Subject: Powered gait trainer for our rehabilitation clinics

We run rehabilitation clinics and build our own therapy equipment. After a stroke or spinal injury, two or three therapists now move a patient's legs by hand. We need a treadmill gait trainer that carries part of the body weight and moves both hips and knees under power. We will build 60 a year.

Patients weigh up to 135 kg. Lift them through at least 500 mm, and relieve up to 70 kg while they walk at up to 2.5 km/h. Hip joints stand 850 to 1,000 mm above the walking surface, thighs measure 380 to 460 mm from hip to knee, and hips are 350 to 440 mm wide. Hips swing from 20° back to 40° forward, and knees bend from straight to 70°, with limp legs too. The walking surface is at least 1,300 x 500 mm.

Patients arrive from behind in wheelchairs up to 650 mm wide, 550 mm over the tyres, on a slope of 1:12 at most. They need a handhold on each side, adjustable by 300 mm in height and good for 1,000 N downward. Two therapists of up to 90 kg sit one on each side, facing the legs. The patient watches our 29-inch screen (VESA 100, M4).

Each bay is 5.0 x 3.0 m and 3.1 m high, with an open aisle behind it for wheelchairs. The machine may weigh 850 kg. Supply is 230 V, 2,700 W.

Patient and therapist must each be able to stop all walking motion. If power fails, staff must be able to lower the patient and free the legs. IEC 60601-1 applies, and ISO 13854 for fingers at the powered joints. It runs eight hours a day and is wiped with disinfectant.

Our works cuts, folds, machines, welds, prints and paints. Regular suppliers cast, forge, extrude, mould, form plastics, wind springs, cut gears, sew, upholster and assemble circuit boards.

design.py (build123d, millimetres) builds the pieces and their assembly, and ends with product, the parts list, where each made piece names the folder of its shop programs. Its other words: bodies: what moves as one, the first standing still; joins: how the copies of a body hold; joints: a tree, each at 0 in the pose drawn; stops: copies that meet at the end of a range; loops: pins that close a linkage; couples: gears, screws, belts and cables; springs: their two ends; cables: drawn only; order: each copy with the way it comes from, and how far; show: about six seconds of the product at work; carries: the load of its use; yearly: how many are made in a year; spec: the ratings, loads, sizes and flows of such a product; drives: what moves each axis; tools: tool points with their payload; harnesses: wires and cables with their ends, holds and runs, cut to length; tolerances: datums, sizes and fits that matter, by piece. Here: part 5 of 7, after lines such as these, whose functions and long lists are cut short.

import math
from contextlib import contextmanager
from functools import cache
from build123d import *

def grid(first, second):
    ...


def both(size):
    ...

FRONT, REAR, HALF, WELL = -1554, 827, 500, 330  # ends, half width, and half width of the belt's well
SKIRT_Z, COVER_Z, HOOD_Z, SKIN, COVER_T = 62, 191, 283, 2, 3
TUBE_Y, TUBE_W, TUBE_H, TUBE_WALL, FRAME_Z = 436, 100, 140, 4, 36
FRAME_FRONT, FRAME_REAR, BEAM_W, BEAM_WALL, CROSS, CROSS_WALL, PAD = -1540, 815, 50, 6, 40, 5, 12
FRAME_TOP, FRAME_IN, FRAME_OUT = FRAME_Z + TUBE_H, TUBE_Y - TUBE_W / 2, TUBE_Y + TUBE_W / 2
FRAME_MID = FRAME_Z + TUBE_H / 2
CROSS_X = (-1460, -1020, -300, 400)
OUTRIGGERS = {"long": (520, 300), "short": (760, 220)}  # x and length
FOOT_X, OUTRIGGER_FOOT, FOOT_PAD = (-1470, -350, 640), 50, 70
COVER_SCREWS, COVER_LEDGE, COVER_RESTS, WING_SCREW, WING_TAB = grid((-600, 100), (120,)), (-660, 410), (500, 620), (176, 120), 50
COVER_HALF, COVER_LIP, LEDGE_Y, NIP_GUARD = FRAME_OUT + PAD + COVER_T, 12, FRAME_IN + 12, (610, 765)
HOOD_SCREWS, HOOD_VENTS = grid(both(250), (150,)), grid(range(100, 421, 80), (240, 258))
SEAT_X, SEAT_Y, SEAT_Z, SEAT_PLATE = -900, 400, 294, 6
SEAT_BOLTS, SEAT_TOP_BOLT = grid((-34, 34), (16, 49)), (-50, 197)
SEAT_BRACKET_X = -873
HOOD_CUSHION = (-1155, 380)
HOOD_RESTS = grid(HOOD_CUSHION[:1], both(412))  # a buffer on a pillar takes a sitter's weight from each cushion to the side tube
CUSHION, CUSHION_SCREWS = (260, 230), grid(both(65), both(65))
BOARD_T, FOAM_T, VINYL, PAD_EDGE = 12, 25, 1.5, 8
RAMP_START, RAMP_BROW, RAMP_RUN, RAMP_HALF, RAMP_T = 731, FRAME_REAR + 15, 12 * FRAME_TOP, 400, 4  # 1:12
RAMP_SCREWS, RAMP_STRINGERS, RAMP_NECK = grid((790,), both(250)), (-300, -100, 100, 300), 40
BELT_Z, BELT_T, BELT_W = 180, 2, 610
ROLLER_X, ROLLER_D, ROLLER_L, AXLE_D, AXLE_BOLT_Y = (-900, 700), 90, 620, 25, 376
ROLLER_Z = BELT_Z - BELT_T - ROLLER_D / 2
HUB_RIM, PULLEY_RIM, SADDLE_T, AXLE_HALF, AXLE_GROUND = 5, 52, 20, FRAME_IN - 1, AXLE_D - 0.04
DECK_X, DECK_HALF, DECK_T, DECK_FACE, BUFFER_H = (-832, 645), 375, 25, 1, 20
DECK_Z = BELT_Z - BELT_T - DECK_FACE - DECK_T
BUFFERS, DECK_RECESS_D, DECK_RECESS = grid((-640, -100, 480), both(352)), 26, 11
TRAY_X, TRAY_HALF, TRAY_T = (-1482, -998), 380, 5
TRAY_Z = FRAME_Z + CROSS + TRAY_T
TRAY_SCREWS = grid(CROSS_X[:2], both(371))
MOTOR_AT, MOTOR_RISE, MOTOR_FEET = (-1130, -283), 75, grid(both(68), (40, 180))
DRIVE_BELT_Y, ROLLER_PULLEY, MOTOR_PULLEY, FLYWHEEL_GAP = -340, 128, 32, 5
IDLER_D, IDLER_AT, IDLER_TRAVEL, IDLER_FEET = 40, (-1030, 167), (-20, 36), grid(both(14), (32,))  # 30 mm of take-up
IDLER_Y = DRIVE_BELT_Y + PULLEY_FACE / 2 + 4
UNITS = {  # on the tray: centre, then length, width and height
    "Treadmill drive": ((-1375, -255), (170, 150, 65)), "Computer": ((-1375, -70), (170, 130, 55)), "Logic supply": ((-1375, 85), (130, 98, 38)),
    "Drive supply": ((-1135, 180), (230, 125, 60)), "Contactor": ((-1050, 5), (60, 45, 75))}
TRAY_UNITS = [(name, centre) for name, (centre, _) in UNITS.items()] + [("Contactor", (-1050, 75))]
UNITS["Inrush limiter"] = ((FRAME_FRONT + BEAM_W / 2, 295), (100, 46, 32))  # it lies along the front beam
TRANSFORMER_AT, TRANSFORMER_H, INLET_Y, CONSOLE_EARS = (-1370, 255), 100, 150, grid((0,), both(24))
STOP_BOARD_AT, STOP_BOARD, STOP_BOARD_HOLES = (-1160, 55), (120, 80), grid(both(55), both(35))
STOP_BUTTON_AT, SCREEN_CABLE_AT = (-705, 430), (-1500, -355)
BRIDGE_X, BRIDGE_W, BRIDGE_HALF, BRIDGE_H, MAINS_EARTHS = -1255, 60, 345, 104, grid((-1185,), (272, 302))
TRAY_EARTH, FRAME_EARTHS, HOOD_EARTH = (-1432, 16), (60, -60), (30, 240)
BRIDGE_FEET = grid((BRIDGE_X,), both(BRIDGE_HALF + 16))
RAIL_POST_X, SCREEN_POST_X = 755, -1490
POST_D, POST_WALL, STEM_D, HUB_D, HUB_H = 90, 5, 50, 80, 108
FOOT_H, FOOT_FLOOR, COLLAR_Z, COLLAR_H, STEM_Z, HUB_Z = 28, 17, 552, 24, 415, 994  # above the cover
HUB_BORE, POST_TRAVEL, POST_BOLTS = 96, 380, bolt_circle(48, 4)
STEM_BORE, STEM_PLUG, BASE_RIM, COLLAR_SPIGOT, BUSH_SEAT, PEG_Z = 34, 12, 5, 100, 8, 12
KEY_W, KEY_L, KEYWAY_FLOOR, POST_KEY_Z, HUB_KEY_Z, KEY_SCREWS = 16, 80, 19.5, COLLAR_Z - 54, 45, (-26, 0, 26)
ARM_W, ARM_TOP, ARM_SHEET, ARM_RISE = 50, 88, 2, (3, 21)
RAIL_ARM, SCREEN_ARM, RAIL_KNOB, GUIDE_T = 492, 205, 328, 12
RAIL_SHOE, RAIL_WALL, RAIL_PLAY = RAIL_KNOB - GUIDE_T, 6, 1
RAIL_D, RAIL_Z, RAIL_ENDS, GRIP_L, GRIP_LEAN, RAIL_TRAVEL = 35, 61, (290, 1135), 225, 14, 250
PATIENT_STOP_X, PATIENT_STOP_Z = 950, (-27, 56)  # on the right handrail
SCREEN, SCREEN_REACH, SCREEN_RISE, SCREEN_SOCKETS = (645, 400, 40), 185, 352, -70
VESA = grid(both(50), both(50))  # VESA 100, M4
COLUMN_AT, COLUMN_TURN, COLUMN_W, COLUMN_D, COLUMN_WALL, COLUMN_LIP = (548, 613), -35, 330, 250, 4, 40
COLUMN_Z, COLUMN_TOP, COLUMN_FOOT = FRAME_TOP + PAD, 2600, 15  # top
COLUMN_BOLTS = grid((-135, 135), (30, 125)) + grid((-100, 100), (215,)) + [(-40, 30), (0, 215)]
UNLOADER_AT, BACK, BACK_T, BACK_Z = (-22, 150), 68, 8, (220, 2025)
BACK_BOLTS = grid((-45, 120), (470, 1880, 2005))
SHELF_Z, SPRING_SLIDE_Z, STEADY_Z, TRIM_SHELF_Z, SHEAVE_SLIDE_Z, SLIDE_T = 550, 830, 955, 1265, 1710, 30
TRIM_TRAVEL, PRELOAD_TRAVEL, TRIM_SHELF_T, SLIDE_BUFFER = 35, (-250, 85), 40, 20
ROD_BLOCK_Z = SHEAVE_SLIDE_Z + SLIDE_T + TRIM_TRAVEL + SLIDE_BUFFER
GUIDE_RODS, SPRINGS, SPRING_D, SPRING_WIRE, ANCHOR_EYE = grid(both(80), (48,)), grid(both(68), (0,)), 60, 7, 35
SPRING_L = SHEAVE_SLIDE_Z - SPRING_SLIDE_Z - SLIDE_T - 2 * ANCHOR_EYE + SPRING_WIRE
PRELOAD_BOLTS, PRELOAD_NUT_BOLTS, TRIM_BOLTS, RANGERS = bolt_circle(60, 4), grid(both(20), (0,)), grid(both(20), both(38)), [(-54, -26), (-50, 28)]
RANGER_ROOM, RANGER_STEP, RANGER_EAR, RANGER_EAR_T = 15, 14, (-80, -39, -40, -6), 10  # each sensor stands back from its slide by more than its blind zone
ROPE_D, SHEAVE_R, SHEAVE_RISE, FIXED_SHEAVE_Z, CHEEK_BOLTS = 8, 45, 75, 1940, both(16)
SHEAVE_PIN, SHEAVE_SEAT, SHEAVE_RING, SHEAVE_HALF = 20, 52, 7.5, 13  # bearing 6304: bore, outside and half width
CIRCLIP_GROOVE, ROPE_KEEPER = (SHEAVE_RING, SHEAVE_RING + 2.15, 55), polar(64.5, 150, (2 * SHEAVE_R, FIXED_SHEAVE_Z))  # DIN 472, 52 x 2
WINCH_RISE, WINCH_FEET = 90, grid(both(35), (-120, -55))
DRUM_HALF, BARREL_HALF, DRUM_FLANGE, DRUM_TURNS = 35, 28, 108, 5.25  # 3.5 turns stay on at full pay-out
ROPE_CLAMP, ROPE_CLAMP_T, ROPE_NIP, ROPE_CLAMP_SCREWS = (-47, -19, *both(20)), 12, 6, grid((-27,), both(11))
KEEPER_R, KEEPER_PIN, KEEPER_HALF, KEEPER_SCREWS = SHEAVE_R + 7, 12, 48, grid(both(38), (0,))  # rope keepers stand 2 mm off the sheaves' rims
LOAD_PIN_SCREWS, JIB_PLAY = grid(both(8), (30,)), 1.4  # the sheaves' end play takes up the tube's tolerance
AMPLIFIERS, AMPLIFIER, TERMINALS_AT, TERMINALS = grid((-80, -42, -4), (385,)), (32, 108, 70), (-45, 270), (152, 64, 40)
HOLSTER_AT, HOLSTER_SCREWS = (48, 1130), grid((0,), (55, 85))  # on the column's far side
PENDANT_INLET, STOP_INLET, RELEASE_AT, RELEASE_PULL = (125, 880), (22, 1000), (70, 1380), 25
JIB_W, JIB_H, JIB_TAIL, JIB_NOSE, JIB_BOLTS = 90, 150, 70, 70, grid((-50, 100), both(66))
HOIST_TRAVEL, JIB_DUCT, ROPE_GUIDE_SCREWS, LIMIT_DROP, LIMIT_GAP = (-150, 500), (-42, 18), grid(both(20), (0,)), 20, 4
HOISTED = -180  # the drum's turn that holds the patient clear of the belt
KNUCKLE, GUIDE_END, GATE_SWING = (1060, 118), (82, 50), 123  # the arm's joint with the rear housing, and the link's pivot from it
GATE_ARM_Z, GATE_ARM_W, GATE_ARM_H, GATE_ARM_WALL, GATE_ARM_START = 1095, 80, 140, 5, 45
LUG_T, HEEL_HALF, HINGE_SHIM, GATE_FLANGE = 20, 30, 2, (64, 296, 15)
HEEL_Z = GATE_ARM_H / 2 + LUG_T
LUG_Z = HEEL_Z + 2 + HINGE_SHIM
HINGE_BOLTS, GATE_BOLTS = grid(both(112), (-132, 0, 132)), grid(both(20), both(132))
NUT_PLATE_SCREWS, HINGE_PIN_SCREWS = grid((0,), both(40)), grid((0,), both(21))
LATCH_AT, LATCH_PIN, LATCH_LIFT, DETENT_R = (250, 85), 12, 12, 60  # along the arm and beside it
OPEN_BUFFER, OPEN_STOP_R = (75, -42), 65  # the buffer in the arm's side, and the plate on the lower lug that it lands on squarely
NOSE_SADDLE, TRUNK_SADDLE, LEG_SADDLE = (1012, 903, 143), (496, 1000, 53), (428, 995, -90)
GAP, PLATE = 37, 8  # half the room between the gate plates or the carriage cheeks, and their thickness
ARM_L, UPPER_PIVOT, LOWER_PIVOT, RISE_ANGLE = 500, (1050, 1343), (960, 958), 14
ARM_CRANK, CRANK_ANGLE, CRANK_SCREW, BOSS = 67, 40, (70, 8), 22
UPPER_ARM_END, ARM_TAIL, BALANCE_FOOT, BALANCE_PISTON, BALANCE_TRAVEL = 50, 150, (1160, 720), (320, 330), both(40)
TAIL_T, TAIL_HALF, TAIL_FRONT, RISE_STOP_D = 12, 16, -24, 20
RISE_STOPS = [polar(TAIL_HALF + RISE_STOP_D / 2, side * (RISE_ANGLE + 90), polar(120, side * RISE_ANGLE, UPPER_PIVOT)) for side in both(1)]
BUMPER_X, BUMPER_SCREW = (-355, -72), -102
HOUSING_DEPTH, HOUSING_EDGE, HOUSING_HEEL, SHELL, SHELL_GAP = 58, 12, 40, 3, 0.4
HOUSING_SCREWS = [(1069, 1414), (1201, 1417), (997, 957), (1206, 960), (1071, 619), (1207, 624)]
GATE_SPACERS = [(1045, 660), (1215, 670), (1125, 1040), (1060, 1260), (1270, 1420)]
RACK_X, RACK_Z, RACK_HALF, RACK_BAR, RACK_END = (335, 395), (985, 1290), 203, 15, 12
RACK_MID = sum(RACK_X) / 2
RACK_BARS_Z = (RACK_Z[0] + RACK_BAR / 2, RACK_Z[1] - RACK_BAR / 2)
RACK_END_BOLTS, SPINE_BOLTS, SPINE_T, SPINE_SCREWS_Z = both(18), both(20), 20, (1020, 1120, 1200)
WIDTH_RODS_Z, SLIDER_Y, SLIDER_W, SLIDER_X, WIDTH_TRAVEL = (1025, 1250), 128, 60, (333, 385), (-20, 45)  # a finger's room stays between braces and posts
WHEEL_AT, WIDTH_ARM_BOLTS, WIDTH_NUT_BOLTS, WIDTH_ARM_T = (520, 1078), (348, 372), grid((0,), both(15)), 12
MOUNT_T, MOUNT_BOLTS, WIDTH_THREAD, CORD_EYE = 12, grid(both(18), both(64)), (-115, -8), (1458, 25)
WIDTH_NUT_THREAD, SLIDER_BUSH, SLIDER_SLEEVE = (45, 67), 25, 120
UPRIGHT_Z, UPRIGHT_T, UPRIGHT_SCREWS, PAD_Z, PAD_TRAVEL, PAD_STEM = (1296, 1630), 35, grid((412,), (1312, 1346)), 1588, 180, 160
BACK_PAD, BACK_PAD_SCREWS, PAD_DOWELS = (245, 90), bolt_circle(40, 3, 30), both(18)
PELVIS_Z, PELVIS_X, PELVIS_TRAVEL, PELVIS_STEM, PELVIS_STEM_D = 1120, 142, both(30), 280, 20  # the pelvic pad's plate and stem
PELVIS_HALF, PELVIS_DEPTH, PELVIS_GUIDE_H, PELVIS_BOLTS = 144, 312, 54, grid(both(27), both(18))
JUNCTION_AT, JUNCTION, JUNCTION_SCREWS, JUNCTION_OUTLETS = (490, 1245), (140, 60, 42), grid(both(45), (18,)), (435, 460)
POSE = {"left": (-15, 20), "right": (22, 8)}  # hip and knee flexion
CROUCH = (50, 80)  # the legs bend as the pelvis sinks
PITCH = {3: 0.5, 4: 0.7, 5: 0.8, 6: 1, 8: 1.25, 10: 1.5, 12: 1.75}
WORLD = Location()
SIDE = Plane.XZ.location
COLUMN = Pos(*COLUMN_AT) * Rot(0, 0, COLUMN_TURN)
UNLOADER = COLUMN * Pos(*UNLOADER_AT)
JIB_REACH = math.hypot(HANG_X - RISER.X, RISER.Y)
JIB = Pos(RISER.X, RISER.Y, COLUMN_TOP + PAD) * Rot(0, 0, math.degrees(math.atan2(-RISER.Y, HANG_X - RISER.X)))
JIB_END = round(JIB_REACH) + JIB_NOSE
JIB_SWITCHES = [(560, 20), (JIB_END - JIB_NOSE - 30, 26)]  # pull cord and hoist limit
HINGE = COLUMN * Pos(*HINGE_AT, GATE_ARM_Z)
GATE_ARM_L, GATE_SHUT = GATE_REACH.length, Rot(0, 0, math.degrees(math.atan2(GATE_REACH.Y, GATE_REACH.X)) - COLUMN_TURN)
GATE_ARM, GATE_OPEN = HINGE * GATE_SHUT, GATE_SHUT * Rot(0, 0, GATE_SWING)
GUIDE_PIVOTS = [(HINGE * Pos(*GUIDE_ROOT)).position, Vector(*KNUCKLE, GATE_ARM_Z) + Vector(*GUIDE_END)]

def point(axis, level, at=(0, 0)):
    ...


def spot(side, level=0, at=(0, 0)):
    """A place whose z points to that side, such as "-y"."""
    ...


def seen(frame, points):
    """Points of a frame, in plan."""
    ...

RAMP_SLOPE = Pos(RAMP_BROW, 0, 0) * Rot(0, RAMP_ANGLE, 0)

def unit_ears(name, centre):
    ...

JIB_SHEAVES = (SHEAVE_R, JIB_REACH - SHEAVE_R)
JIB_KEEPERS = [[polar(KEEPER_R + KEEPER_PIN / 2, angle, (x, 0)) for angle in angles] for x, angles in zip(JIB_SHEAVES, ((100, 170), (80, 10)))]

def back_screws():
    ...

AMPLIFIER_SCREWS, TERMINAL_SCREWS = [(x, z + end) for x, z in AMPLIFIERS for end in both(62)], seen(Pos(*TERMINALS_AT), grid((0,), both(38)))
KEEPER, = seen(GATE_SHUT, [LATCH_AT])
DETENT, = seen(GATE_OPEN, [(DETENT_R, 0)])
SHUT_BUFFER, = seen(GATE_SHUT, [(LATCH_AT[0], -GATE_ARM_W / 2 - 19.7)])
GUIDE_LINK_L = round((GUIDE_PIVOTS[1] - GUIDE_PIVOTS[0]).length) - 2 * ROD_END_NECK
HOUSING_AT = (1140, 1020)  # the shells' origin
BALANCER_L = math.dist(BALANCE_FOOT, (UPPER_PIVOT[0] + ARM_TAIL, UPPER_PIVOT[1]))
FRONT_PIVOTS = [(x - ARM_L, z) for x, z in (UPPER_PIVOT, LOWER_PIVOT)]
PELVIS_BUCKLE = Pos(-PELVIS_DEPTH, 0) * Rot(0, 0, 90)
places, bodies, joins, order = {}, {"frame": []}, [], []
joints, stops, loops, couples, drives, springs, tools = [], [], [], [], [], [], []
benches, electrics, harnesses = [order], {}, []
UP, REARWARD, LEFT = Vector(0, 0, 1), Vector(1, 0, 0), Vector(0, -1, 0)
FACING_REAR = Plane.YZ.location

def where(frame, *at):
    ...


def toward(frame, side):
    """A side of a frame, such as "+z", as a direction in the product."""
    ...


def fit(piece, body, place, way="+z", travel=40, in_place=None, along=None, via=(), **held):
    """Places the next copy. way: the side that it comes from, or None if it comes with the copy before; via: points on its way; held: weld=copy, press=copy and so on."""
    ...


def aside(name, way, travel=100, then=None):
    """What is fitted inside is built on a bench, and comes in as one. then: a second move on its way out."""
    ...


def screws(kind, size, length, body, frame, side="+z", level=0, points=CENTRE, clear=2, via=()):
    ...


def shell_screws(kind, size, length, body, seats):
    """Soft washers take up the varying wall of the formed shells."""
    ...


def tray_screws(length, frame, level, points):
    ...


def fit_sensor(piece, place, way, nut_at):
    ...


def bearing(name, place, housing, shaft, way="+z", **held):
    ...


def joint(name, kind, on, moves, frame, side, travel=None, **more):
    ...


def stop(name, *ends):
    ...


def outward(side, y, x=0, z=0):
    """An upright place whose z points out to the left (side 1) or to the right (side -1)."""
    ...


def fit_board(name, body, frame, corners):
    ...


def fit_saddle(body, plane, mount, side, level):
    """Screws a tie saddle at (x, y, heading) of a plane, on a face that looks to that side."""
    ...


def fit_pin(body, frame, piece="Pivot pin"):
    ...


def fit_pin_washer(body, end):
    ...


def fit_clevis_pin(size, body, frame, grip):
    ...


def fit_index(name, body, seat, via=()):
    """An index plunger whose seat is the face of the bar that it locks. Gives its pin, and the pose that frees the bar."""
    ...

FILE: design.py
def fit_frame():
    """The welded base on its levelling feet."""
    left = fit("Side tube", "frame", Pos(0, -TUBE_Y, FRAME_MID))
    across = [fit("Front beam", "frame", Pos(FRAME_FRONT + BEAM_W / 2, 0, FRAME_MID), weld=left), fit("Rear beam", "frame", Pos(FRAME_REAR - BEAM_W / 2, 0, FRAME_MID), weld=left)]
    across += [fit("Cross tube", "frame", Pos(x, 0, FRAME_Z + CROSS / 2), weld=left) for x in CROSS_X]
    right = fit("Side tube", "frame", Pos(0, TUBE_Y, FRAME_MID), weld=across)
    feet = []
    for side, tube in ((1, left), (-1, right)):
        inward = Rot(0, 0, 90 + 90 * side)
        feet += [(x, -side * TUBE_Y, tube) for x in FOOT_X]
        for x, _ in BUFFERS[::2]:
            fit("Deck bracket", "frame", Pos(x, -side * FRAME_IN, DECK_Z - BUFFER_H) * inward * Rot(180, 0, 0), UP, weld=tube)
        fit("Front saddle", "frame", Pos(ROLLER_X[0], -side * AXLE_BOLT_Y, ROLLER_Z) * SIDE, UP, weld=tube)
        fit("Rear saddle", "frame", Pos(ROLLER_X[1], -side * AXLE_BOLT_Y, ROLLER_Z - AXLE_D / 2 - 20), weld=tube)
        fit("Cover ledge", "frame", Pos(0, -side * LEDGE_Y, FRAME_TOP), weld=tube)
        for x, z in COVER_SCREWS + [WING_SCREW] * (side < 0):
            fit("Cover pad", "frame", outward(side, FRAME_OUT, x, z), weld=tube)
        fit("Seat pad", "frame", outward(side, FRAME_OUT, SEAT_BRACKET_X), weld=tube)
        for x in (SCREEN_POST_X, SEAT_BRACKET_X + SEAT_TOP_BOLT[0]):
            pedestal = fit("Pedestal", "frame", Pos(x, -side * TUBE_Y, FRAME_TOP), weld=tube)
            fit("Post pad", "frame", Pos(x, -side * TUBE_Y, HOOD_Z - SKIN - PAD), weld=pedestal)
        fit("Cover pad", "frame", outward(side, FRAME_OUT, x, SEAT_TOP_BOLT[1]), weld=pedestal)
    for at in HOOD_SCREWS:
        fit("Cover pad", "frame", spot("-x", FRAME_FRONT, at) * Rot(0, 0, 90), weld=across[0])
    for x in COVER_RESTS:
        fit("Cover pad", "frame", Pos(x, -LEDGE_Y, FRAME_TOP), weld=left)
    for at, tube in zip(HOOD_RESTS, (left, right)):
        fit("Cover pad", "frame", Pos(*at, FRAME_TOP), weld=tube)
    fit("Post pad", "frame", Pos(RAIL_POST_X, -TUBE_Y, FRAME_TOP), weld=left)
    for which, (x, length) in OUTRIGGERS.items():
        feet.append((x, FRAME_OUT + length - OUTRIGGER_FOOT, fit(which.title() + " outrigger", "frame", Pos(x, FRAME_OUT, FRAME_MID), weld=right)))
    fit("Column pad", "frame", Pos(0, 0, FRAME_TOP), weld=[right, "Long outrigger-1", "Short outrigger-1"])
    for x, y, tube in feet:
        fit("Foot pad", "frame", Pos(x, y, FRAME_Z - PAD), "-z", weld=tube)
    for x, y, _ in feet:
        with aside(f"foot {len(places.get('Levelling foot', [])) + 1}", -UP, 30):
            fit("Levelling foot", "frame", Pos(x, y, 0))
            fit("Thin nut M12", "frame", Pos(x, y, FRAME_Z - PAD - 6))


def fit_treadmill():
    for at in BUFFERS:
        fit("Deck buffer", "frame", Pos(*at, DECK_Z - BUFFER_H))
    with aside("running gear", UP):
        fit("Running belt", "frame", Pos(0, 0, ROLLER_Z) * SIDE)
        with aside("deck", LEFT):
            fit("Deck face", "frame", Pos(0, 0, DECK_Z + DECK_T), glue=fit("Deck", "frame", Pos(0, 0, DECK_Z)))
        for which, x in zip(("front", "rear"), ROLLER_X):
            body, centre = which + " roller", Pos(x, 0, ROLLER_Z) * SIDE
            ends = [(centre * Rot(turn, 0, 0) * Pos(0, 0, ROLLER_L / 2), which == "front" and not turn) for turn in (0, 180)]
            with aside(body, LEFT):
                tube = fit("Roller tube", body, centre * Pos(0, 0, -ROLLER_L / 2))
                hubs = [fit("Roller pulley" if driven else "Roller hub", body, end, weld=tube) for end, driven in ends]
                fit(which.title() + " axle", "frame", centre * Rot(0, 0, 90 * (which == "front")))
                fit(which.title() + " bearing spacer", "frame", centre * Pos(0, 0, 15 - HUB_RIM - ROLLER_L / 2))
                for hub, (end, driven) in zip(hubs, ends):
                    face = end * Pos(0, 0, PULLEY_RIM if driven else HUB_RIM)
                    fit("Roller bearing outer", body, face * Pos(0, 0, -15), press=hub)
                    fit("Roller bearing inner", "frame", face * Pos(0, 0, -15), None)
                    fit("Short axle sleeve" if driven else "Long axle sleeve", "frame", face)
            joint("belt" if which == "front" else body, "hinge", "frame", body, centre, "-z")
        fit("Drive belt", "frame", Pos(0, DRIVE_BELT_Y, 0) * SIDE, in_place="wound")  # over the front axle while that is free
    for at in BUFFERS:
        fit("Pin washer", "frame", Pos(*at, DECK_Z + DECK_T - DECK_RECESS))
    screws("Cap", 8, 25, "frame", WORLD, "+z", DECK_Z + DECK_T - DECK_RECESS + 2, BUFFERS)
    screws("Cap", 10, 45, "frame", WORLD, "+z", ROLLER_Z + AXLE_D / 2, grid(ROLLER_X[:1], both(AXLE_BOLT_Y)))
    screws("Cap", 10, 130, "frame", WORLD, "+x", FRAME_REAR, grid(both(AXLE_BOLT_Y), (ROLLER_Z,)))  # they set tension and tracking, 1.5 kN each

    with aside("tray", UP):
        tray = fit("Tray", "frame", Pos(0, 0, TRAY_Z - TRAY_T))
        for at in seen(Pos(*MOTOR_AT), MOTOR_FEET) + [TRANSFORMER_AT]:
            fit("Weld nut M8", "frame", spot("-z", TRAY_Z - TRAY_T, at), weld=tray)
        shaft = spot("-y", MOTOR_AT[1], (MOTOR_AT[0], TRAY_Z + MOTOR_RISE))
        with aside("treadmill motor", UP):
            motor = [fit("Treadmill motor", "frame", Pos(*MOTOR_AT, TRAY_Z)), fit("Treadmill motor shaft", "treadmill rotor", shaft, None)]
            fit("Flywheel", "treadmill rotor", shaft * Pos(0, 0, FLYWHEEL_GAP))
            screws("Set", 6, 12, "treadmill rotor", shaft, "+x", 19.5, [(0, 29)])
        screws("Cap", 8, 20, "frame", Pos(*MOTOR_AT, TRAY_Z), "+z", 6, MOTOR_FEET)
        foot, stud = Pos(IDLER_AT[0], IDLER_Y, TRAY_Z), spot("-y", IDLER_Y, IDLER_AT)
        fit("Tensioner bracket", "frame", foot)
        tray_screws(10, foot, 5, IDLER_FEET)
        fit("Tensioner stud", "frame", stud)
        fit("Tensioner wheel", "tensioner", stud * Pos(0, 0, 4), None)
        fit("Nut M10", "frame", stud * spot("-z", -5), travel=14)
        for name, centre in TRAY_UNITS:
            fit(name, "frame", Pos(*centre, TRAY_Z))
            tray_screws(8, WORLD, TRAY_Z + 3, unit_ears(name, centre))
        fit("Transformer", "frame", Pos(*TRANSFORMER_AT, TRAY_Z))
        fit("End washer", "frame", Pos(*TRANSFORMER_AT, TRAY_Z + 14), travel=TRANSFORMER_H)
        screws("Cap", 8, 35, "frame", WORLD, "+z", TRAY_Z + 17, [TRANSFORMER_AT])
        fit("Cable bridge", "frame", Pos(BRIDGE_X, 0, TRAY_Z))
        screws("Cap", 5, 8, "frame", WORLD, "+z", TRAY_Z + SKIN, BRIDGE_FEET)
        fit_board("Stop board", "frame", Pos(*STOP_BOARD_AT, TRAY_Z), STOP_BOARD_HOLES)
    screws("Cap", 5, 10, "frame", WORLD, "+z", TRAY_Z, TRAY_SCREWS, clear=160)
    inlet = Pos(FRAME_FRONT + BEAM_W / 2, INLET_Y, FRAME_TOP)
    fit("Mains inlet", "frame", inlet)
    screws("Cap", 5, 8, "frame", inlet, "+z", 3, grid((0,), both(48)))
    limiter = Pos(*UNITS["Inrush limiter"][0], FRAME_TOP) * Rot(0, 0, 90)
    fit("Inrush limiter", "frame", limiter)
    tray_screws(10, limiter, 3, unit_ears("Inrush limiter", (0, 0)))
    console = Pos(FRAME_FRONT + BEAM_W / 2, 0, FRAME_TOP)
    fit("Console socket", "frame", console)
    screws("Cap", 5, 8, "frame", console, "+z", 3, CONSOLE_EARS)
    joint("treadmill rotor", "hinge", "frame", "treadmill rotor", shaft, "-z")
    joint("tensioner", "hinge", "frame", "tensioner", stud, "-z")
    couples.extend([{"follows": "rear roller", "drive": "belt", "between": ["Roller tube-2", "Roller tube-1"], "belt": "Running belt-1"},
                    {"follows": "treadmill rotor", "drive": "belt", "between": ["Flywheel-1", "Roller pulley-1"], "belt": "Drive belt-1"},
                    {"follows": "tensioner", "drive": "belt", "between": ["Tensioner wheel-1", "Roller pulley-1"], "belt": "Drive belt-1", "crossed": True}])
    drives.append({"joint": "belt", "by": motor, "rated": 27, "peak": 60, "speed": 1130, "brake": False})


def fit_sheave(name, frame, carrier, way, spacer=None):
    """A sheave on its ball bearing, between two spacers."""
    with aside(name, way, 180):
        wheel = fit("Sheave", name, frame)
        bearing("Sheave bearing", frame * Pos(0, 0, -SHEAVE_RING), name, carrier, press=wheel)
        fit("Circlip", name, frame * Pos(0, 0, CIRCLIP_GROOVE[0]), travel=10, snap=wheel)
        for side in ("+z", "-z") if spacer else ():
            fit(spacer, carrier, frame * spot(side) * Pos(0, 0, SHEAVE_RING))
    joint(name, "hinge", carrier, name, frame, "+z")


def column_door(z):
    return [where(COLUMN, 0, y, z) for y in (60, -60)]


def fit_unloader():
    """Springs, preload screw and trim actuator on their back plate."""
    def level(z):
        return UNLOADER * Pos(0, 0, z)

    def slide(piece, body, z, side):
        with aside(body, UP):
            plate = fit(piece, body, level(z))
            for at in GUIDE_RODS:
                fit("Slide bush", body, level(z) * Pos(*at), press=plate)
            face = level(z + SLIDE_T / 2) * spot(side) * Pos(0, 0, SLIDE_T / 2)
            for at in SPRINGS:
                fit("Spring anchor", body, face * Pos(*at))
            if body == "spring slide":
                fit("Preload nut", body, face)
                screws("Cap", 5, 14, body, face, "+z", 4, PRELOAD_NUT_BOLTS)
            else:
                for y in both(GAP + PLATE / 2):
                    fit("Sheave cheek", body, level(z + SLIDE_T) * Pos(0, y) * SIDE, UP)
                fit("Keeper shoe", body, level(z + SLIDE_T) * SIDE, UP)
                screws("Cap", 5, 25, body, level(z), "-z", 16, grid(CHEEK_BOLTS, both(GAP + PLATE / 2)) + KEEPER_SCREWS)

    def bolt(first):
        screws("Cap", 8, 20, "frame", UNLOADER, "+y", BACK + BACK_T, back_screws()[first:first + 2])

    front = toward(UNLOADER, "-y")
    with aside("unloader", front, 320):
        fit("Back plate", "frame", UNLOADER * spot("-y", BACK + BACK_T))
        fit("Preload shelf", "frame", level(SHELF_Z), "-y")
        bolt(0)
        fit_sensor("Ultrasonic sensor", UNLOADER * spot("-z", SHELF_Z - 2, RANGERS[0]), "+z", RANGER_EAR_T - 2)
        preload = [fit("Preload motor", "frame", level(SHELF_Z) * Rot(0, 0, -90), "-z"), fit("Preload screw", "preload screw", level(SHELF_Z), None)]
        screws("Cap", 6, 30, "frame", level(SHELF_Z), "+z", SLIDE_T - 10, PRELOAD_BOLTS)
        for at in GUIDE_RODS:
            fit("Unloader rod", "frame", level(SHELF_Z + 10) * Pos(*at))
        screws("Cap", 8, 20, "frame", level(SHELF_Z), "-z", 0, GUIDE_RODS)
        slide("Spring slide", "spring slide", SPRING_SLIDE_Z, "+z")
        with aside("steady", UP):
            fit("Steady bush", "frame", level(STEADY_Z), "-z", press=fit("Trim shelf", "frame", level(STEADY_Z)))
        bolt(2)
        with aside("trim drive", UP):
            fit("Trim shelf", "frame", level(TRIM_SHELF_Z))
            trim = [fit("Trim actuator", "frame", level(TRIM_SHELF_Z + TRIM_SHELF_T)), fit("Trim rod", "sheave slide", level(SHEAVE_SLIDE_Z), None)]
            screws("Cap", 6, 20, "frame", level(TRIM_SHELF_Z + TRIM_SHELF_T), "+z", 10, TRIM_BOLTS)
        bolt(4)
        for at in SPRINGS:
            foot = level(SPRING_SLIDE_Z + SLIDE_T + ANCHOR_EYE - SPRING_WIRE / 2) * Pos(*at)
            springs.append({"copy": fit("Relief spring", "spring slide", foot), "from": ["spring slide", where(foot, 0, 0, SPRING_WIRE / 2)],
                            "to": ["sheave slide", where(foot, 0, 0, SPRING_L - SPRING_WIRE / 2)]})
        slide("Sheave slide", "sheave slide", SHEAVE_SLIDE_Z, "-z")
        screws("Cap", 10, 45, "sheave slide", level(SHEAVE_SLIDE_Z), "+z", SLIDE_T)
        pin = level(SHEAVE_SLIDE_Z + SLIDE_T + SHEAVE_RISE) * SIDE
        fit_sheave("moving sheave", pin, "sheave slide", UP, "Sheave spacer")
        fit_pin("sheave slide", pin, "Sheave pin")
        with aside("rod beam", UP):
            beam = fit("Rod beam", "frame", level(ROD_BLOCK_Z))
            for at in GUIDE_RODS:
                fit("Slide buffer", "frame", level(ROD_BLOCK_Z - SLIDE_BUFFER) * Pos(*at), "-z", glue=beam)
        bolt(6)
        fit_sensor("Ultrasonic sensor", UNLOADER * spot("+z", ROD_BLOCK_Z + RANGER_STEP, RANGERS[1]), "+z", SLIDE_T - RANGER_STEP)
        stud = UNLOADER * spot("-y", BACK, (2 * SHEAVE_R, FIXED_SHEAVE_Z))
        fit("Sheave stud", "frame", stud)
        screws("Cap", 12, 30, "frame", stud, "-z", -BACK_T)
        fit_sheave("fixed sheave", stud * Pos(0, 0, BACK), "frame", front)
        fit_pin_washer("frame", stud * Pos(0, 0, BACK + SHEAVE_RING))
        fit("Gate spacer", "frame", UNLOADER * spot("-y", BACK - GAP, ROPE_KEEPER))  # here it keeps a slack rope in the groove
        screws("Cap", 8, 20, "frame", UNLOADER, "+y", BACK + BACK_T, [ROPE_KEEPER])
        for at in AMPLIFIERS:
            fit("Amplifier", "frame", UNLOADER * spot("-y", BACK, at))
        screws("Cap", 5, 10, "frame", UNLOADER, "-y", BACK - 3, AMPLIFIER_SCREWS)
    screws("Cap", 8, 20, "frame", UNLOADER, "-y", BACK, BACK_BOLTS, COLUMN_D)
    terminals = UNLOADER * spot("-y", BACK, TERMINALS_AT)
    fit("Terminal block", "frame", terminals, via=[where(UNLOADER, 0, y, TERMINALS_AT[1]) for y in (0, -COLUMN_D)])
    screws("Cap", 5, 10, "frame", UNLOADER, "-y", BACK - 3, TERMINAL_SCREWS, COLUMN_D)

    joint("preload", "slide", "frame", "spring slide", level(SPRING_SLIDE_Z), "+z", PRELOAD_TRAVEL)
    joint("preload screw", "hinge", "frame", "preload screw", level(SHELF_Z), "+z")
    joint("unloader", "slide", "frame", "sheave slide", level(SHEAVE_SLIDE_Z), "+z", both(TRIM_TRAVEL))
    stop("preload", (PRELOAD_TRAVEL[0], "Spring slide-1", "Preload shelf-1"), (PRELOAD_TRAVEL[1], "Preload nut-1", "Trim shelf-1"))
    stop("unloader", (-TRIM_TRAVEL, "Sheave slide-1", trim[0]), (TRIM_TRAVEL, "Sheave slide-1", "Slide buffer-1"))
    couples.append({"follows": "preload screw", "drive": "preload", "ratio": -360 / 4, "between": [preload[1], "Preload nut-1"], "unit": True})
    drives.extend([{"joint": "preload", "by": preload, "rated": 2000, "peak": 3000, "speed": 10, "brake": True},
                   {"joint": "unloader", "by": trim, "rated": 700, "peak": 1500, "speed": 250, "brake": False}])


def fit_column():
    wall = COLUMN * spot("+y", COLUMN_D, (0, GATE_ARM_Z))
    with aside("column", UP):
        foot = fit("Column foot", "frame", COLUMN * Pos(0, 0, COLUMN_Z))
        walls = [fit("Column hinge side", "frame", COLUMN, "+x", weld=foot)]
        walls.append(fit("Column far side", "frame", COLUMN, "-x", weld=[foot, *walls]))
        fit("Hinge backing plate", "frame", wall * Pos(0, 0, -COLUMN_WALL - 10), UP, 10, weld=walls)
        for _, z in BACK_BOLTS[:3]:
            fit("Mounting bar", "frame", COLUMN * spot("-y", COLUMN_D - COLUMN_WALL, (UNLOADER_AT[0], z)), weld=walls)
        fit("Column cap", "frame", COLUMN * Pos(0, 0, COLUMN_TOP), weld=walls)
    for at in COLUMN_BOLTS:
        fit("Washer M12", "frame", COLUMN * Pos(*at, COLUMN_Z + COLUMN_FOOT), via=column_door(260))
    screws("Cap", 12, 30, "frame", COLUMN, "+z", COLUMN_Z + COLUMN_FOOT + 2.5, COLUMN_BOLTS, via=column_door(260))

    with aside("hinge bracket", toward(COLUMN, "+y")):
        root = [fit("Hinge flange", "frame", wall)]
        root.append(fit("Hinge web", "frame", HINGE * Pos(-4, 0) * FACING_REAR, weld=root[0]))
        fit("Lower hinge lug", "frame", HINGE * Pos(0, 0, -LUG_Z - LUG_T), "-z", weld=root)
        fit("Foot pad", "frame", HINGE * GATE_OPEN * spot("+y", GATE_ARM_W / 2 + BUFFER_H, (OPEN_STOP_R, FOOT_PAD / 2 - LUG_Z)), UP, weld="Lower hinge lug-1")  # here it stops the open gate
        fit("Upper hinge lug", "frame", HINGE * Pos(0, 0, LUG_Z), weld=root)
        fit("Latch bush", "frame", HINGE * Pos(*KEEPER, -LUG_Z - LUG_T / 2), press="Lower hinge lug-1")
    screws("Cap", 10, 30, "frame", wall, "+z", PAD, HINGE_BOLTS)
    fit_unloader()
    base = UNLOADER * Pos(2 * SHEAVE_R, 0, COLUMN_Z + COLUMN_FOOT)
    shaft = base * spot("+y", 0, (0, WINCH_RISE))
    with aside("winch", toward(COLUMN, "-y")):
        winch = [fit("Winch motor", "frame", base), fit("Winch shaft", "drum", shaft, None)]
        fit("Winch drum", "drum", shaft)
        fit("End washer", "drum", shaft * Pos(0, 0, DRUM_HALF))
        screws("Button", 8, 20, "drum", shaft, "+z", DRUM_HALF + 3)
        fit("Rope clamp", "drum", shaft * Pos(0, 0, DRUM_HALF))
        screws("Cap", 8, 25, "drum", shaft, "+z", DRUM_HALF + ROPE_CLAMP_T, ROPE_CLAMP_SCREWS)
    screws("Cap", 8, 20, "frame", base, "+z", 10, WINCH_FEET, 330)
    turn = 180 / math.pi / SHEAVE_R
    joint("winch", "hinge", "frame", "drum", shaft, "-z", [round(t * turn) for t in HOIST_TRAVEL])
    couples.append({"follows": "hoist", "drive": "winch", "ratio": round(1 / turn, 4), "drum": "Winch drum-1"})
    drives.append({"joint": "winch", "by": winch, "rated": 80, "peak": 120, "speed": 72, "brake": True})

    release, holster = (COLUMN * Pos(-COLUMN_W / 2, *at) * Rot(0, 0, -90) * SIDE for at in (RELEASE_AT, HOLSTER_AT))
    pull = [fit("Release sleeve", "frame", release, travel=50), fit("Release handle", "release", release, None)]
    fit("Sensor nut", "frame", release * spot("-z", -COLUMN_WALL), travel=45)
    joint("release", "slide", "frame", "release", release, "+z", (0, RELEASE_PULL))
    stop("release", (0, *pull), (RELEASE_PULL, *pull))
    cradle = fit("Pendant holster", "frame", holster)
    screws("Button", 4, 8, "frame", holster, "+z", 3, HOLSTER_SCREWS)
    fit("Pendant", "frame", holster, "+y", rests=cradle)
    fit("Grommet", "frame", COLUMN * spot("-x", -COLUMN_W / 2, PENDANT_INLET), travel=12, snap="Column far side-1")
    axis = JIB * Pos(0, 0, PAD + JIB_H / 2)
    with aside("jib", UP):
        jib = fit("Jib", "frame", axis, weld=fit("Jib foot", "frame", JIB))
        for name, x, end, pin, keepers in zip(("root sheave", "tip sheave"), JIB_SHEAVES, ("-x", "+x"), ("Sheave pin", "Rope load pin"), JIB_KEEPERS):
            fit_sheave(name, axis * spot("+y", 0, (x, 0)), "frame", toward(axis, end), "Jib spacer")
            fit_pin("frame", axis * spot("+y", 0, (x, 0)), pin)
            for at in keepers:
                fit("Keeper pin", "frame", axis * spot("+y", 0, at), toward(axis, end), 180)
            for side, sign in (("+y", 1), ("-y", -1)):
                screws("Button", 5, 16, "frame", axis, side, sign * JIB_W / 2, keepers)
        screws("Cap", 5, 8, "frame", place_of("Rope load pin-1"), "+z", JIB_W / 2 + 3, LOAD_PIN_SCREWS)
        fit("Rope guide", "frame", JIB * Pos(JIB_REACH, 0, PAD), "-z")
        screws("Button", 4, 12, "frame", JIB * Pos(JIB_REACH, 0, PAD), "-z", -6, ROPE_GUIDE_SCREWS)
        fit("Pull-cord switch", "frame", JIB * Pos(*JIB_SWITCHES[0], PAD), "-z")
        fit_sensor("Proximity switch", JIB * Pos(*JIB_SWITCHES[1], PAD - LIMIT_DROP), "-z", LIMIT_DROP - 4)
        for side, x in (("-x", -JIB_TAIL), ("+x", JIB_END)):
            fit("Jib plug", "frame", axis * spot(side, x), press=jib)
    screws("Cap", 12, 30, "frame", JIB, "+z", PAD, JIB_BOLTS)


def fit_cushion(name, body, frame, way):
    with aside(f"{name.lower()} {len(places.get(name + ' board', [])) + 1}", way):
        board = fit(name + " board", body, frame)
        fit(name + " foam", body, frame * Pos(0, 0, BOARD_T), glue=board)
        fit(name + " cover", body, frame, glue=board)


def fit_covers():
    """The pieces that stay under the posts, then the long covers, which lift off."""
    top = Pos(0, 0, COVER_Z)
    fit("Left end cover", "frame", top, "+x", 140)
    with aside("wing", UP):
        fit("Wing skirt", "frame", top, weld=fit("Right end cover", "frame", top))
    screws("Button", 8, 12, "frame", outward(-1, HALF, *WING_SCREW))
    with aside("hood corner", UP):
        corner = fit("Corner top", "frame", Pos(0, 0, HOOD_Z - SKIN), weld=fit("Corner skirt", "frame", Pos(0, 0, HOOD_Z)))
        fit("Corner ledge", "frame", Pos(0, 0, HOOD_Z - 3 * SKIN), "-z", weld=corner)
    for name, side in (("left", 1), ("right", -1)):
        with aside(name + " cover", UP):
            cover, button = fit(name.title() + " cover", "frame", top), top * Pos(STOP_BUTTON_AT[0], -side * STOP_BUTTON_AT[1])
            fit("Nip guard", "frame", Pos(0, -side * WELL, BELT_Z + 2 + COVER_T / 2) * Rot(90 - 90 * side, 0, 0) * Pos(0, 0, -COVER_T / 2), "+y", weld=cover)
            fit("Stop button", "frame", button)
            fit("Stop contacts", "frame", button * Pos(0, 0, -COVER_T), "-z")
        for x, z in COVER_SCREWS:
            screws("Button", 8, 12, "frame", outward(side, COVER_HALF, x, z))


def fit_hood():
    screws("Set", 8, 20, "frame", WORLD, "+z", FRAME_TOP + 2 * PAD, HOOD_RESTS)
    for at in HOOD_RESTS:  # the hood squeezes each buffer by 1 mm
        fit("Gate spacer", "frame", Pos(*at, FRAME_TOP + PAD + GAP))
        fit("Deck buffer", "frame", Pos(*at, FRAME_TOP + PAD + 2 * GAP))
    with aside("hood", UP, 240, -LEFT * 1100):
        top = fit("Hood top", "frame", Pos(0, 0, HOOD_Z))
        skirts = [fit(side + " hood skirt", "frame", Pos(0, 0, HOOD_Z), weld=top) for side in ("Left", "Right")]
        for y in (WELL, SKIN - WELL):
            fit("Hood cheek", "frame", Pos(0, y, HOOD_Z) * SIDE, UP, weld=top)
        fit("Earth stud", "frame", spot("+x", FRONT, HOOD_EARTH), "-z", press=skirts[1])
        fit("Nut M5", "frame", spot("+x", FRONT + SKIN + 1, HOOD_EARTH), travel=12)
        for y in both(HOOD_CUSHION[1]):
            fit_cushion("Cushion", "frame", Pos(HOOD_CUSHION[0], y, HOOD_Z), UP)
            screws("Tapping", 4.2, 13, "frame", Pos(HOOD_CUSHION[0], y, HOOD_Z), "-z", -SKIN, CUSHION_SCREWS)
    screws("Button", 8, 12, "frame", WORLD, "-x", FRONT, HOOD_SCREWS)
    for name, side in (("left", 1), ("right", -1)):
        bracket, seat = Pos(SEAT_BRACKET_X, -side * (HALF + 1)), Pos(SEAT_X, -side * SEAT_Y, SEAT_Z) * Rot(0, 0, 90)
        with aside(name + " seat", LEFT * side):
            fit(name.title() + " seat bracket", "frame", bracket)
            fit_cushion("Cushion", "frame", seat, UP)
            screws("Tapping", 4.2, 16, "frame", seat, "-z", -SEAT_PLATE, CUSHION_SCREWS)
        screws("Cap", 8, 20, "frame", bracket, "-y" if side > 0 else "+y", -side * SEAT_PLATE, SEAT_BOLTS + [SEAT_TOP_BOLT])
    with aside("ramp", REARWARD, 120):
        ramp = fit("Ramp", "frame", Pos(0, 0, FRAME_TOP))
        for y in RAMP_STRINGERS:
            fit("Ramp stringer", "frame", Pos(RAMP_BROW, y + RAMP_T / 2) * SIDE, "-y", weld=ramp)
        fit("Ramp tread", "frame", Pos(0, 0, FRAME_TOP) * RAMP_SLOPE * Pos(0, 0, RAMP_T), glue=ramp)
    screws("Button", 6, 12, "frame", WORLD, "+z", FRAME_TOP + RAMP_T, RAMP_SCREWS)


def fit_post(name, at):
    """A telescopic post with its gas spring, carrying a handrail or the screen."""
    post, rail, screen = name + " post", name + " rail", name == "screen"
    foot = at * Rot(0, 0, 90 if screen else 180)
    arm, collar, length = foot * Pos(0, 0, HUB_Z), foot * Pos(0, 0, COLLAR_Z), SCREEN_ARM if screen else RAIL_ARM
    head = arm * Pos(0, 0, HUB_BORE - STEM_PLUG)
    with aside(post + " tube", UP):
        fit("Post tube", "frame", foot, weld=fit("Post base", "frame", foot))
    screws("Cap", 10, 30, "frame", foot, "+z", FOOT_FLOOR, POST_BOLTS, COLLAR_Z)
    fit("Post foot", "frame", foot, travel=COLLAR_Z + 10, rests="Corner top-1" if screen else name.title() + " end cover-1")
    spring = [fit("Post gas spring", "frame", foot * Pos(0, 0, FOOT_FLOOR), travel=COLLAR_Z), fit("Post gas spring rod", post, head, None)]
    with aside(post + " stem", UP):
        stem = fit("Post stem", post, foot)
        fit("Stem plug", post, head, weld=stem)
        fit("Post piston", post, foot * Pos(0, 0, STEM_Z), "-z", press=stem)
        screws("Set", 6, 20, post, foot, "+x", 39, [(0, STEM_Z + PEG_Z)])
        with aside(post + " collar", UP):
            fit("Post bush", "frame", collar, press=fit("Post collar", "frame", collar))
            screws("Set", 6, 20, "frame", collar, "+x", 46, [(0, PEG_Z)])
        key = fit("Post key", "frame", foot * Pos(0, 0, POST_KEY_Z) * FACING_REAR)
    screws("Button", 8, 20, "frame", foot, "+x", POST_D / 2, [(0, POST_KEY_Z + z) for z in KEY_SCREWS])
    fit("Release button", post, arm * Pos(0, 0, HUB_BORE), travel=14)
    with aside(name + " arm", UP, 130):
        half = "screen arm half" if screen else "rail arm half"
        channel = fit("Left " + half, post, arm)
        walls = [("Screen arm end", length - ARM_SHEET)] if screen else [("Rail guide", RAIL_KNOB), ("Rail guide", length - GUIDE_T / 2)]
        bulkheads = [fit(piece, post, arm * Pos(x, 0) * FACING_REAR, "-x", weld=channel) for piece, x in walls]
        if not screen:
            shoe = fit("Rail shoe", rail, arm * Pos(RAIL_SHOE, 0) * FACING_REAR, "-x")
        closed = fit("Right " + half, post, arm, "-y", weld=[channel, *bulkheads])
        with aside(name + " hub", toward(arm, "-x")):
            hub = fit("Post hub", post, arm, weld=[channel, closed])
            fit("Hub key", post, arm * Pos(0, 0, HUB_KEY_Z) * FACING_REAR, weld=hub)
        if screen:
            plate = arm * spot("-y", -17.5, (SCREEN_REACH, SCREEN_RISE))
            fit("Screen plate", post, plate, weld=fit("Screen mast", post, arm * Pos(SCREEN_REACH, 0), weld=[channel, closed]))
    screws("Set", 10, 14, post, arm, "-x", -STEM_D / 2 - 14, [(0, 20)])
    joint(post, "slide", "frame", post, collar, "+z", (-POST_TRAVEL, 0), holds_by=spring)
    stop(post, (-POST_TRAVEL, stem, key), (0, stem, key))
    if screen:
        fit("Screen", post, plate * Pos(0, 0, 4), travel=50)
        fit("Screen panel", post, plate * Pos(0, 0, SCREEN[2] + 2), None)
        screws("Cap", 4, 12, post, plate, "-z", 0, VESA)
        return
    grip = arm * Pos(RAIL_ENDS[1], 0, RAIL_Z) * Rot(0, -90 - GRIP_LEAN, 0)
    with aside(rail, -REARWARD, 220):
        tube = fit("Handrail", rail, arm * Pos(0, 0, RAIL_Z))
        fit("Grip plug", rail, grip * spot("+x", GRIP_L), press=fit("Hand grip", rail, grip, "+x", weld=tube))
        if name == "right":
            box = arm * Pos(PATIENT_STOP_X, 0, RAIL_Z)
            fit("Patient stop", rail, box, "-x", PATIENT_STOP_X - RAIL_ENDS[0] + 40)
            screws("Set", 6, 12, rail, box, "-z", -RAIL_D / 2 - 12)
    screws("Set", 8, 20, rail, arm, "-z", RAIL_Z - RAIL_D / 2 - 15, [(RAIL_SHOE, 0)], 25)
    knob = fit("Wing knob", post, arm * spot("-z", RAIL_Z - RAIL_D / 2, (RAIL_KNOB, 0)), travel=40)
    joint(rail, "slide", post, rail, arm * Pos(RAIL_KNOB, 0, RAIL_Z), "+x", (-RAIL_TRAVEL, 0), holds_by=[knob, tube])
    stop(rail, (-RAIL_TRAVEL, tube, hub), (0, shoe, bulkheads[0]))

def fit_arm(body, pivot, ends):
    """Bosses and bushes at both ends of a parallelogram arm."""
    frames = [pivot * Pos(x, 0) * SIDE for x in (-ARM_L, 0)]
    bosses = [fit("Arm boss", body, frame, weld=end) for frame, end in zip(frames, ends)]
    for frame, boss in zip(frames, bosses):
        for side in ("+z", "-z"):
            fit("Arm bush", body, frame * spot(side) * Pos(0, 0, GAP - 2.1), press=boss)


def fit_hinge_pin(body, centre):
    for side in ("+z", "-z"):
        fit("Hinge shim", body, centre * spot(side) * Pos(0, 0, LUG_Z - HINGE_SHIM), "-x")
    face = centre * Pos(0, 0, LUG_Z + LUG_T)
    fit("Hinge pin", body, face, travel=2 * (LUG_Z + LUG_T) + 5)
    screws("Cap", 6, 20, body, face, "+z", 6, HINGE_PIN_SCREWS)


def fit_gate_arm():
    """The arm on the column's bracket, with its latch and stops."""
    body = "gate arm"
    shut_buffer = fit("Deck buffer", "frame", HINGE * Pos(*SHUT_BUFFER, -LUG_Z))
    with aside(body, toward(GATE_ARM, "+y"), 30):
        tube = fit("Gate arm", body, GATE_ARM)
        for x, way in ((GATE_ARM_START - GATE_ARM_WALL, "-z"), (round(GATE_ARM_L) - GATE_ARM_START, "+z")):
            fit("Gate arm end", body, GATE_ARM * Pos(x, 0) * FACING_REAR, way, weld=tube)
        ear = fit("Latch ear", body, GATE_ARM * Pos(LATCH_AT[0], 0, -HEEL_Z), "-z", weld=tube)
        seats = [end * spot(side) * Pos(0, 0, GATE_ARM_H / 2) for end in (GATE_ARM, GATE_ARM * Pos(GATE_ARM_L, 0) * Rot(0, 0, 180)) for side in ("-z", "+z")]
        heels = [fit("Gate heel", body, seat, weld=tube) for seat in seats]
        for seat, heel in zip(seats, heels):
            fit("Hinge bush", body, seat * Pos(0, 0, LUG_T), press=heel)
    fit_hinge_pin("frame", HINGE)
    open_buffer = fit("Deck buffer", body, GATE_ARM * spot("+y", GATE_ARM_W / 2, OPEN_BUFFER))
    latch = GATE_ARM * Pos(*LATCH_AT, -GATE_ARM_H / 2)
    plunger = [fit("Latch body", body, latch, travel=35), fit("Latch pin", "latch", latch, None)]
    fit_sensor("Latch switch", latch * spot("-z", -LUG_T - LATCH_LIFT), "+z", LUG_Z + LUG_T - HEEL_Z - LATCH_LIFT)
    fit("Gate detent", "frame", HINGE * Pos(*DETENT, HEEL_Z))
    joint("latch", "slide", body, "latch", latch, "+z", (0, LATCH_LIFT))
    # To let a wheelchair in: pull the latch and draw the gate back by its handle. The handrails stay where they are.
    joint("gate", "hinge", "frame", body, HINGE, "+z", (0, GATE_SWING), holds_by=[plunger[1], "Latch bush-1"], after={"latch": LATCH_LIFT, "winch": HOISTED})
    stop("latch", (0, *plunger), (LATCH_LIFT, *plunger))
    stop("gate", (0, ear, shut_buffer), (GATE_SWING, open_buffer, f"Foot pad-{len(places['Foot pad'])}"))


def fit_guide_link():
    body, top = "guide link", LUG_Z + LUG_T
    root, end = (pivot + UP * (top + 13) for pivot in GUIDE_PIVOTS)
    middle = Plane((root + end) / 2, x_dir=(end - root).cross(UP), z_dir=end - root).location
    for pivot, owner in zip(GUIDE_PIVOTS, ("frame", "gate")):
        for k in range(2):
            fit("Washer M12", owner, Pos(pivot + UP * (top + 2.5 * k)))
    with aside(body, UP):
        fit("Guide link", body, middle)
        for here, there, side, owner in ((root, end, "-z", "frame"), (end, root, "+z", "gate")):
            eye = Plane(here, x_dir=there - here, z_dir=UP).location
            fit("Thin nut M12", body, middle * spot(side) * Pos(0, 0, GUIDE_LINK_L / 2))
            fit("Rod end", body, eye, "-x")
            fit("Rod end ball", owner, eye, None)
    for pivot, owner in ((root, "frame"), (end, "gate")):
        screws("Cap", 12, 40, owner, Pos(pivot), "+z", 8)
    joint(body, "hinge", "frame", body, Pos(root), "+z")
    loops.append({"between": [body, "gate"], "at": where(Pos(end)), "axis": [0, 0, 1]})


def fit_gate():
    knuckle, upper, lower = Pos(*KNUCKLE, GATE_ARM_Z), Pos(point("y", 0, UPPER_PIVOT)), Pos(point("y", 0, LOWER_PIVOT))
    flange_at = (KNUCKLE[0], GATE_ARM_Z)
    fit_gate_arm()
    with aside("knuckle", LEFT):
        flange = fit("Gate flange", "gate", spot("+y", GAP + PLATE, flange_at))
        for z in (-LUG_Z - LUG_T, LUG_Z):
            fit("Gate lug", "gate", knuckle * Pos(0, 0, z), "+y", weld=flange)
    fit_hinge_pin("gate", knuckle)
    joint("knuckle", "hinge", "gate arm", "gate", knuckle, "+z")
    fit_guide_link()
    foot, head = point("y", 0, BALANCE_FOOT), upper.position + REARWARD * ARM_TAIL
    strut = Plane(foot, x_dir=(head - foot).cross(LEFT), z_dir=head - foot).location
    with aside("rear housing", LEFT, 30):
        fit("Gate plate", "gate", spot("-y", GAP + PLATE))
        fit("Gate nut plate", "gate", spot("-y", GAP, flange_at))
        screws("Cap", 5, 16, "gate", spot("-y", GAP, flange_at), "+z", 10, NUT_PLATE_SCREWS)
        for at in GATE_SPACERS:
            fit("Gate spacer", "gate", spot("-y", 0, at))
        screws("Button", 8, 20, "gate", WORLD, "+y", GAP + PLATE, GATE_SPACERS)
        with aside("lower arm", LEFT):
            arm = fit("Lower arm", "lower arm", lower)
            fit_arm("lower arm", lower, [arm, arm])
            fit("Arm bumper", "lower arm", lower * spot("-y", -20), glue=arm)
            screws("Button", 5, 16, "lower arm", lower, "-y", -24, [(BUMPER_SCREW, 0)])
        with aside("upper arm", LEFT):
            arm, crank = fit("Upper arm", "upper arm", upper * Pos(0, 0, ARM_CRANK)), upper * Pos(-ARM_L, 0) * Rot(0, -CRANK_ANGLE, 0)
            ends = [fit("Arm crank", "upper arm", crank, "-x", weld=arm), fit("Arm tail", "upper arm", upper * spot("-y", TAIL_T / 2), "+x", weld=arm)]
            fit_arm("upper arm", upper, ends)
            screws("Button", 6, 12, "upper arm", crank, "-y", -20, [CRANK_SCREW])
            balancer = [fit("Balance spring", "balance spring", strut, "-z", 50), fit("Balance spring rod", "balance rod", strut * spot("-z", BALANCER_L), None)]
            fit_clevis_pin(10, "upper arm", Pos(head) * SIDE, 24)
        for side in ("+y", "-y"):
            fit("Pin spacer", "gate", Pos(foot) * spot(side) * Pos(0, 0, 5), REARWARD)
        rise_stops = [fit("Rise stop", "gate", spot("-y", 0, at)) for at in RISE_STOPS]
        with aside("left gate plate", LEFT, 40):
            fit("Gate plate", "gate", spot("-y", -GAP))
            electrics["nose saddle"] = fit_saddle("gate", SIDE, NOSE_SADDLE, "-z", GAP)
        screws("Button", 8, 20, "gate", WORLD, "-y", -GAP - PLATE, GATE_SPACERS)
        for at in (UPPER_PIVOT, LOWER_PIVOT, BALANCE_FOOT):
            fit_pin("gate", spot("-y", 0, at))
        fit("Right housing shell", "gate", spot("-y", 0, HOUSING_AT), "-z")
        shell_screws("Button", 6, 12, "gate", [spot("+y", GAP + PLATE + SHELL, at) for at in HOUSING_SCREWS])
    screws("Cap", 10, 35, "gate", spot("+y", GAP + PLATE, flange_at), "+z", GATE_FLANGE[2], GATE_BOLTS)
    joint("pelvis rise", "hinge", "gate", "upper arm", upper, "+y", both(RISE_ANGLE),
          after={f"{name} {axis}": bent - drawn for name in POSE for axis, bent, drawn in zip(("hip", "knee"), CROUCH, POSE[name])})
    joint("lower arm", "hinge", "gate", "lower arm", lower, "+y")
    joint("carriage", "hinge", "upper arm", "carriage", upper * Pos(-ARM_L, 0), "+y")
    joint("balance spring", "hinge", "gate", "balance spring", Pos(foot), "+y")
    joint("balance rod", "slide", "balance spring", "balance rod", strut * Pos(0, 0, 400), "+z", BALANCE_TRAVEL, holds_by="load")
    springs.append({"copy": balancer[1], "from": ["balance spring", where(strut, 0, 0, BALANCE_PISTON[0] + BALANCE_TRAVEL[0])], "to": ["upper arm", list(head)]})
    stop("pelvis rise", *[(end, "Arm tail-1", post) for end, post in zip(both(RISE_ANGLE), rise_stops[::-1])])
    loops.extend([{"between": ["lower arm", "carriage"], "at": where(lower, -ARM_L, 0, 0), "axis": [0, 1, 0]},
                  {"between": ["balance rod", "upper arm"], "at": list(head), "axis": [0, 1, 0]}])


def fit_pelvis_pad():
    """The pad's depth puts the patient's hips on the braces' axes, and its strap holds them there."""
    body, guide, plate = "pelvis pad", Pos(RACK_X[0], 0, PELVIS_Z) * FACING_REAR, Pos(PELVIS_X, 0, PELVIS_Z)
    middle, face = Pos(RACK_MID, 0, PELVIS_Z), plate * FACING_REAR
    fit("Pelvis guide", "carriage", guide, "-z")
    screws("Cap", 8, 80, "carriage", guide, "-z", 0, PELVIS_BOLTS)
    with aside(body, -REARWARD, 120):
        back = fit("Pelvis plate", body, face)
        stem = fit("Pelvis stem", body, face * Pos(0, 0, 4), weld=back)
        fit_cushion("Back pad", body, face * Rot(0, 180, 0), -REARWARD)
        screws("Tapping", 4.2, 13, body, face, "+z", 4, BACK_PAD_SCREWS)
        straps = [fit(side + " pelvis strap", body, plate, in_place="threaded", tie=back) for side in ("Left", "Right")]
        fit("Belt buckle", body, plate * PELVIS_BUCKLE, along=straps[0], tie=straps)
    key, = screws("Cap", 6, 20, "carriage", middle, "-z", -PELVIS_GUIDE_H / 2, via=[where(middle, -100, 0, z) for z in (-49, -300)])
    pin, free = fit_index(body, "carriage", middle * Pos(0, 0, PELVIS_STEM_D / 2), [where(middle, x, 0, z) for x, z in ((-100, 35), (-100, 120), (-500, 120))])
    joint(body, "slide", "carriage", body, middle, "+x", PELVIS_TRAVEL, holds_by=[pin, stem], after=free)
    stop(body, *[(end, stem, key) for end in PELVIS_TRAVEL])


def fit_carriage():
    back = Pos(RACK_X[1], 0) * FACING_REAR
    with aside("carriage", -REARWARD, 200):
        fit("Carriage spine", "carriage", back)
        fit("Pad upright", "carriage", back, UP)
        for side in both(1):
            cheek = Pos(0, -side * (GAP + PLATE / 2)) * SIDE
            fit("Carriage cheek", "carriage", cheek * Pos(0, 0, -PLATE / 2), LEFT * side)
            screws("Button", 6, 16, "carriage", cheek, "+z" if side > 0 else "-z", side * PLATE / 2, grid((RACK_X[1] + SPINE_T / 2,), SPINE_SCREWS_Z) + UPRIGHT_SCREWS)
            nut_seat, box = outward(side, GAP + PLATE, *WHEEL_AT), outward(side, GAP + PLATE, *JUNCTION_AT)
            fit("Width nut", "carriage", nut_seat)
            screws("Cap", 4, 12, "carriage", nut_seat, "+z", 5, WIDTH_NUT_BOLTS)
            fit("Junction box", "carriage", Pos(0, JUNCTION[2] * (side < 0)) * Pos(box.position) * SIDE, LEFT * side)
            screws("Cap", 4, 50, "carriage", box, "+z", JUNCTION[2], JUNCTION_SCREWS)
            electrics["leg saddle", side] = fit_saddle("carriage", SIDE, LEG_SADDLE, "+z" if side > 0 else "-z", side * (GAP + PLATE))
        electrics["trunk saddle"] = fit_saddle("carriage", SIDE, TRUNK_SADDLE, "+z", GAP + PLATE)
        for z in RACK_BARS_Z:
            fit("Rack bar", "carriage", Pos(RACK_MID, 0, z), "-x")
        screws("Cap", 8, 35, "carriage", back, "+z", SPINE_T, grid(SPINE_BOLTS, RACK_BARS_Z))
        for z in WIDTH_RODS_Z:
            fit("Width rod", "carriage", spot("-y", 0, (RACK_MID, z)))
        middle = spot("-y", 0, (RACK_MID, WIDTH_RODS_Z[0]))
        collar = fit("Width stop", "carriage", middle, travel=RACK_HALF + 30)
        screws("Set", 6, 12, "carriage", middle, "-x", -22)
        for k, (name, side) in enumerate((("right", -1), ("left", 1)), 1):
            body, wheel, arm = name + " slider", name + " handwheel", outward(side, SLIDER_Y + SLIDER_W / 2 - WIDTH_ARM_T, *WHEEL_AT)
            with aside(body, LEFT * side):
                slider = fit("Width slider", body, Pos(0, -side * SLIDER_Y))
                for z in WIDTH_RODS_Z:
                    seat = outward(side, SLIDER_Y + SLIDER_W / 2, RACK_MID, z) * spot("-z")
                    tube = fit("Slider sleeve", body, seat, "-z", SLIDER_SLEEVE + 5, press=slider)
                    fit("Slider bush", body, seat, "-z", press=tube)
                    fit("Slider bush", body, seat * Pos(0, 0, SLIDER_SLEEVE - SLIDER_BUSH), press=tube)
                fit("Width arm", body, Pos(arm.position) * Rot(90 * side, 0, 0))
                for x in WIDTH_ARM_BOLTS:
                    screws("Cap", 6, 16, body, Pos(x - WHEEL_AT[0], 0) * arm, "+z", WIDTH_ARM_T - 6.5)
                screw = fit("Width screw", wheel, arm, "-z")
                fit("Handwheel", wheel, arm * Pos(0, 0, WIDTH_ARM_T + 0.1))
                screws("Set", 6, 12, wheel, arm, "+x", 16, [(0, WIDTH_ARM_T + 8.1)])
            end = outward(side, RACK_HALF, RACK_MID)
            stop(name + " width", (WIDTH_TRAVEL[0], f"Slider sleeve-{2 * k - 1}", collar), (WIDTH_TRAVEL[1], slider, fit("Rack end", "carriage", end)))
            screws("Cap", 6, 16, "carriage", end, "+z", RACK_END - 7, grid(RACK_END_BOLTS, RACK_BARS_Z))
            screws("Cap", 8, 20, "carriage", end, "+z", RACK_END - 8, grid((0,), WIDTH_RODS_Z))
            joint(name + " width", "slide", "carriage", body, outward(side, SLIDER_Y, RACK_MID, WIDTH_RODS_Z[0]), "+z", WIDTH_TRAVEL)
            joint(wheel, "hinge", body, wheel, arm, "+z", [round(t * 360 / PITCH[12]) for t in WIDTH_TRAVEL])
            couples.append({"follows": name + " width", "drive": wheel, "ratio": PITCH[12] / 360, "between": [f"Width nut-{k}", screw]})

        slider, stem = back * Pos(0, PAD_Z, UPRIGHT_T), spot("-x", RACK_X[1], (0, PAD_Z))
        with aside("back pad", -REARWARD):
            fit("Pad stem", "back pad", stem)
            fit_cushion("Back pad", "back pad", stem * Pos(0, 0, PAD_STEM), -REARWARD)
            screws("Tapping", 4.2, 16, "back pad", stem, "-z", PAD_STEM - 6, BACK_PAD_SCREWS)
        keeper = fit("Pad slider", "back pad", slider)
        for y in PAD_DOWELS:
            fit("Dowel 5x55", "back pad", slider * Pos(0, y, 12 - 55), travel=60, press=keeper)
        fit("Pad lever", "back pad", slider * Pos(0, 0, 12) * Rot(0, 0, -90))
        fit("Cord eye", "carriage", back * spot("+x", 20, CORD_EYE), travel=12)
    for at in FRONT_PIVOTS:
        fit_pin("carriage", spot("-y", 0, at))
    joint("back pad", "slide", "carriage", "back pad", slider, "+y", (-PAD_TRAVEL, 0), holds_by=["Pad slider-1", "Pad upright-1"])
    stop("back pad", (-PAD_TRAVEL, "Pad slider-1", "Pad upright-1"), (0, "Pad slider-1", "Pad upright-1"))
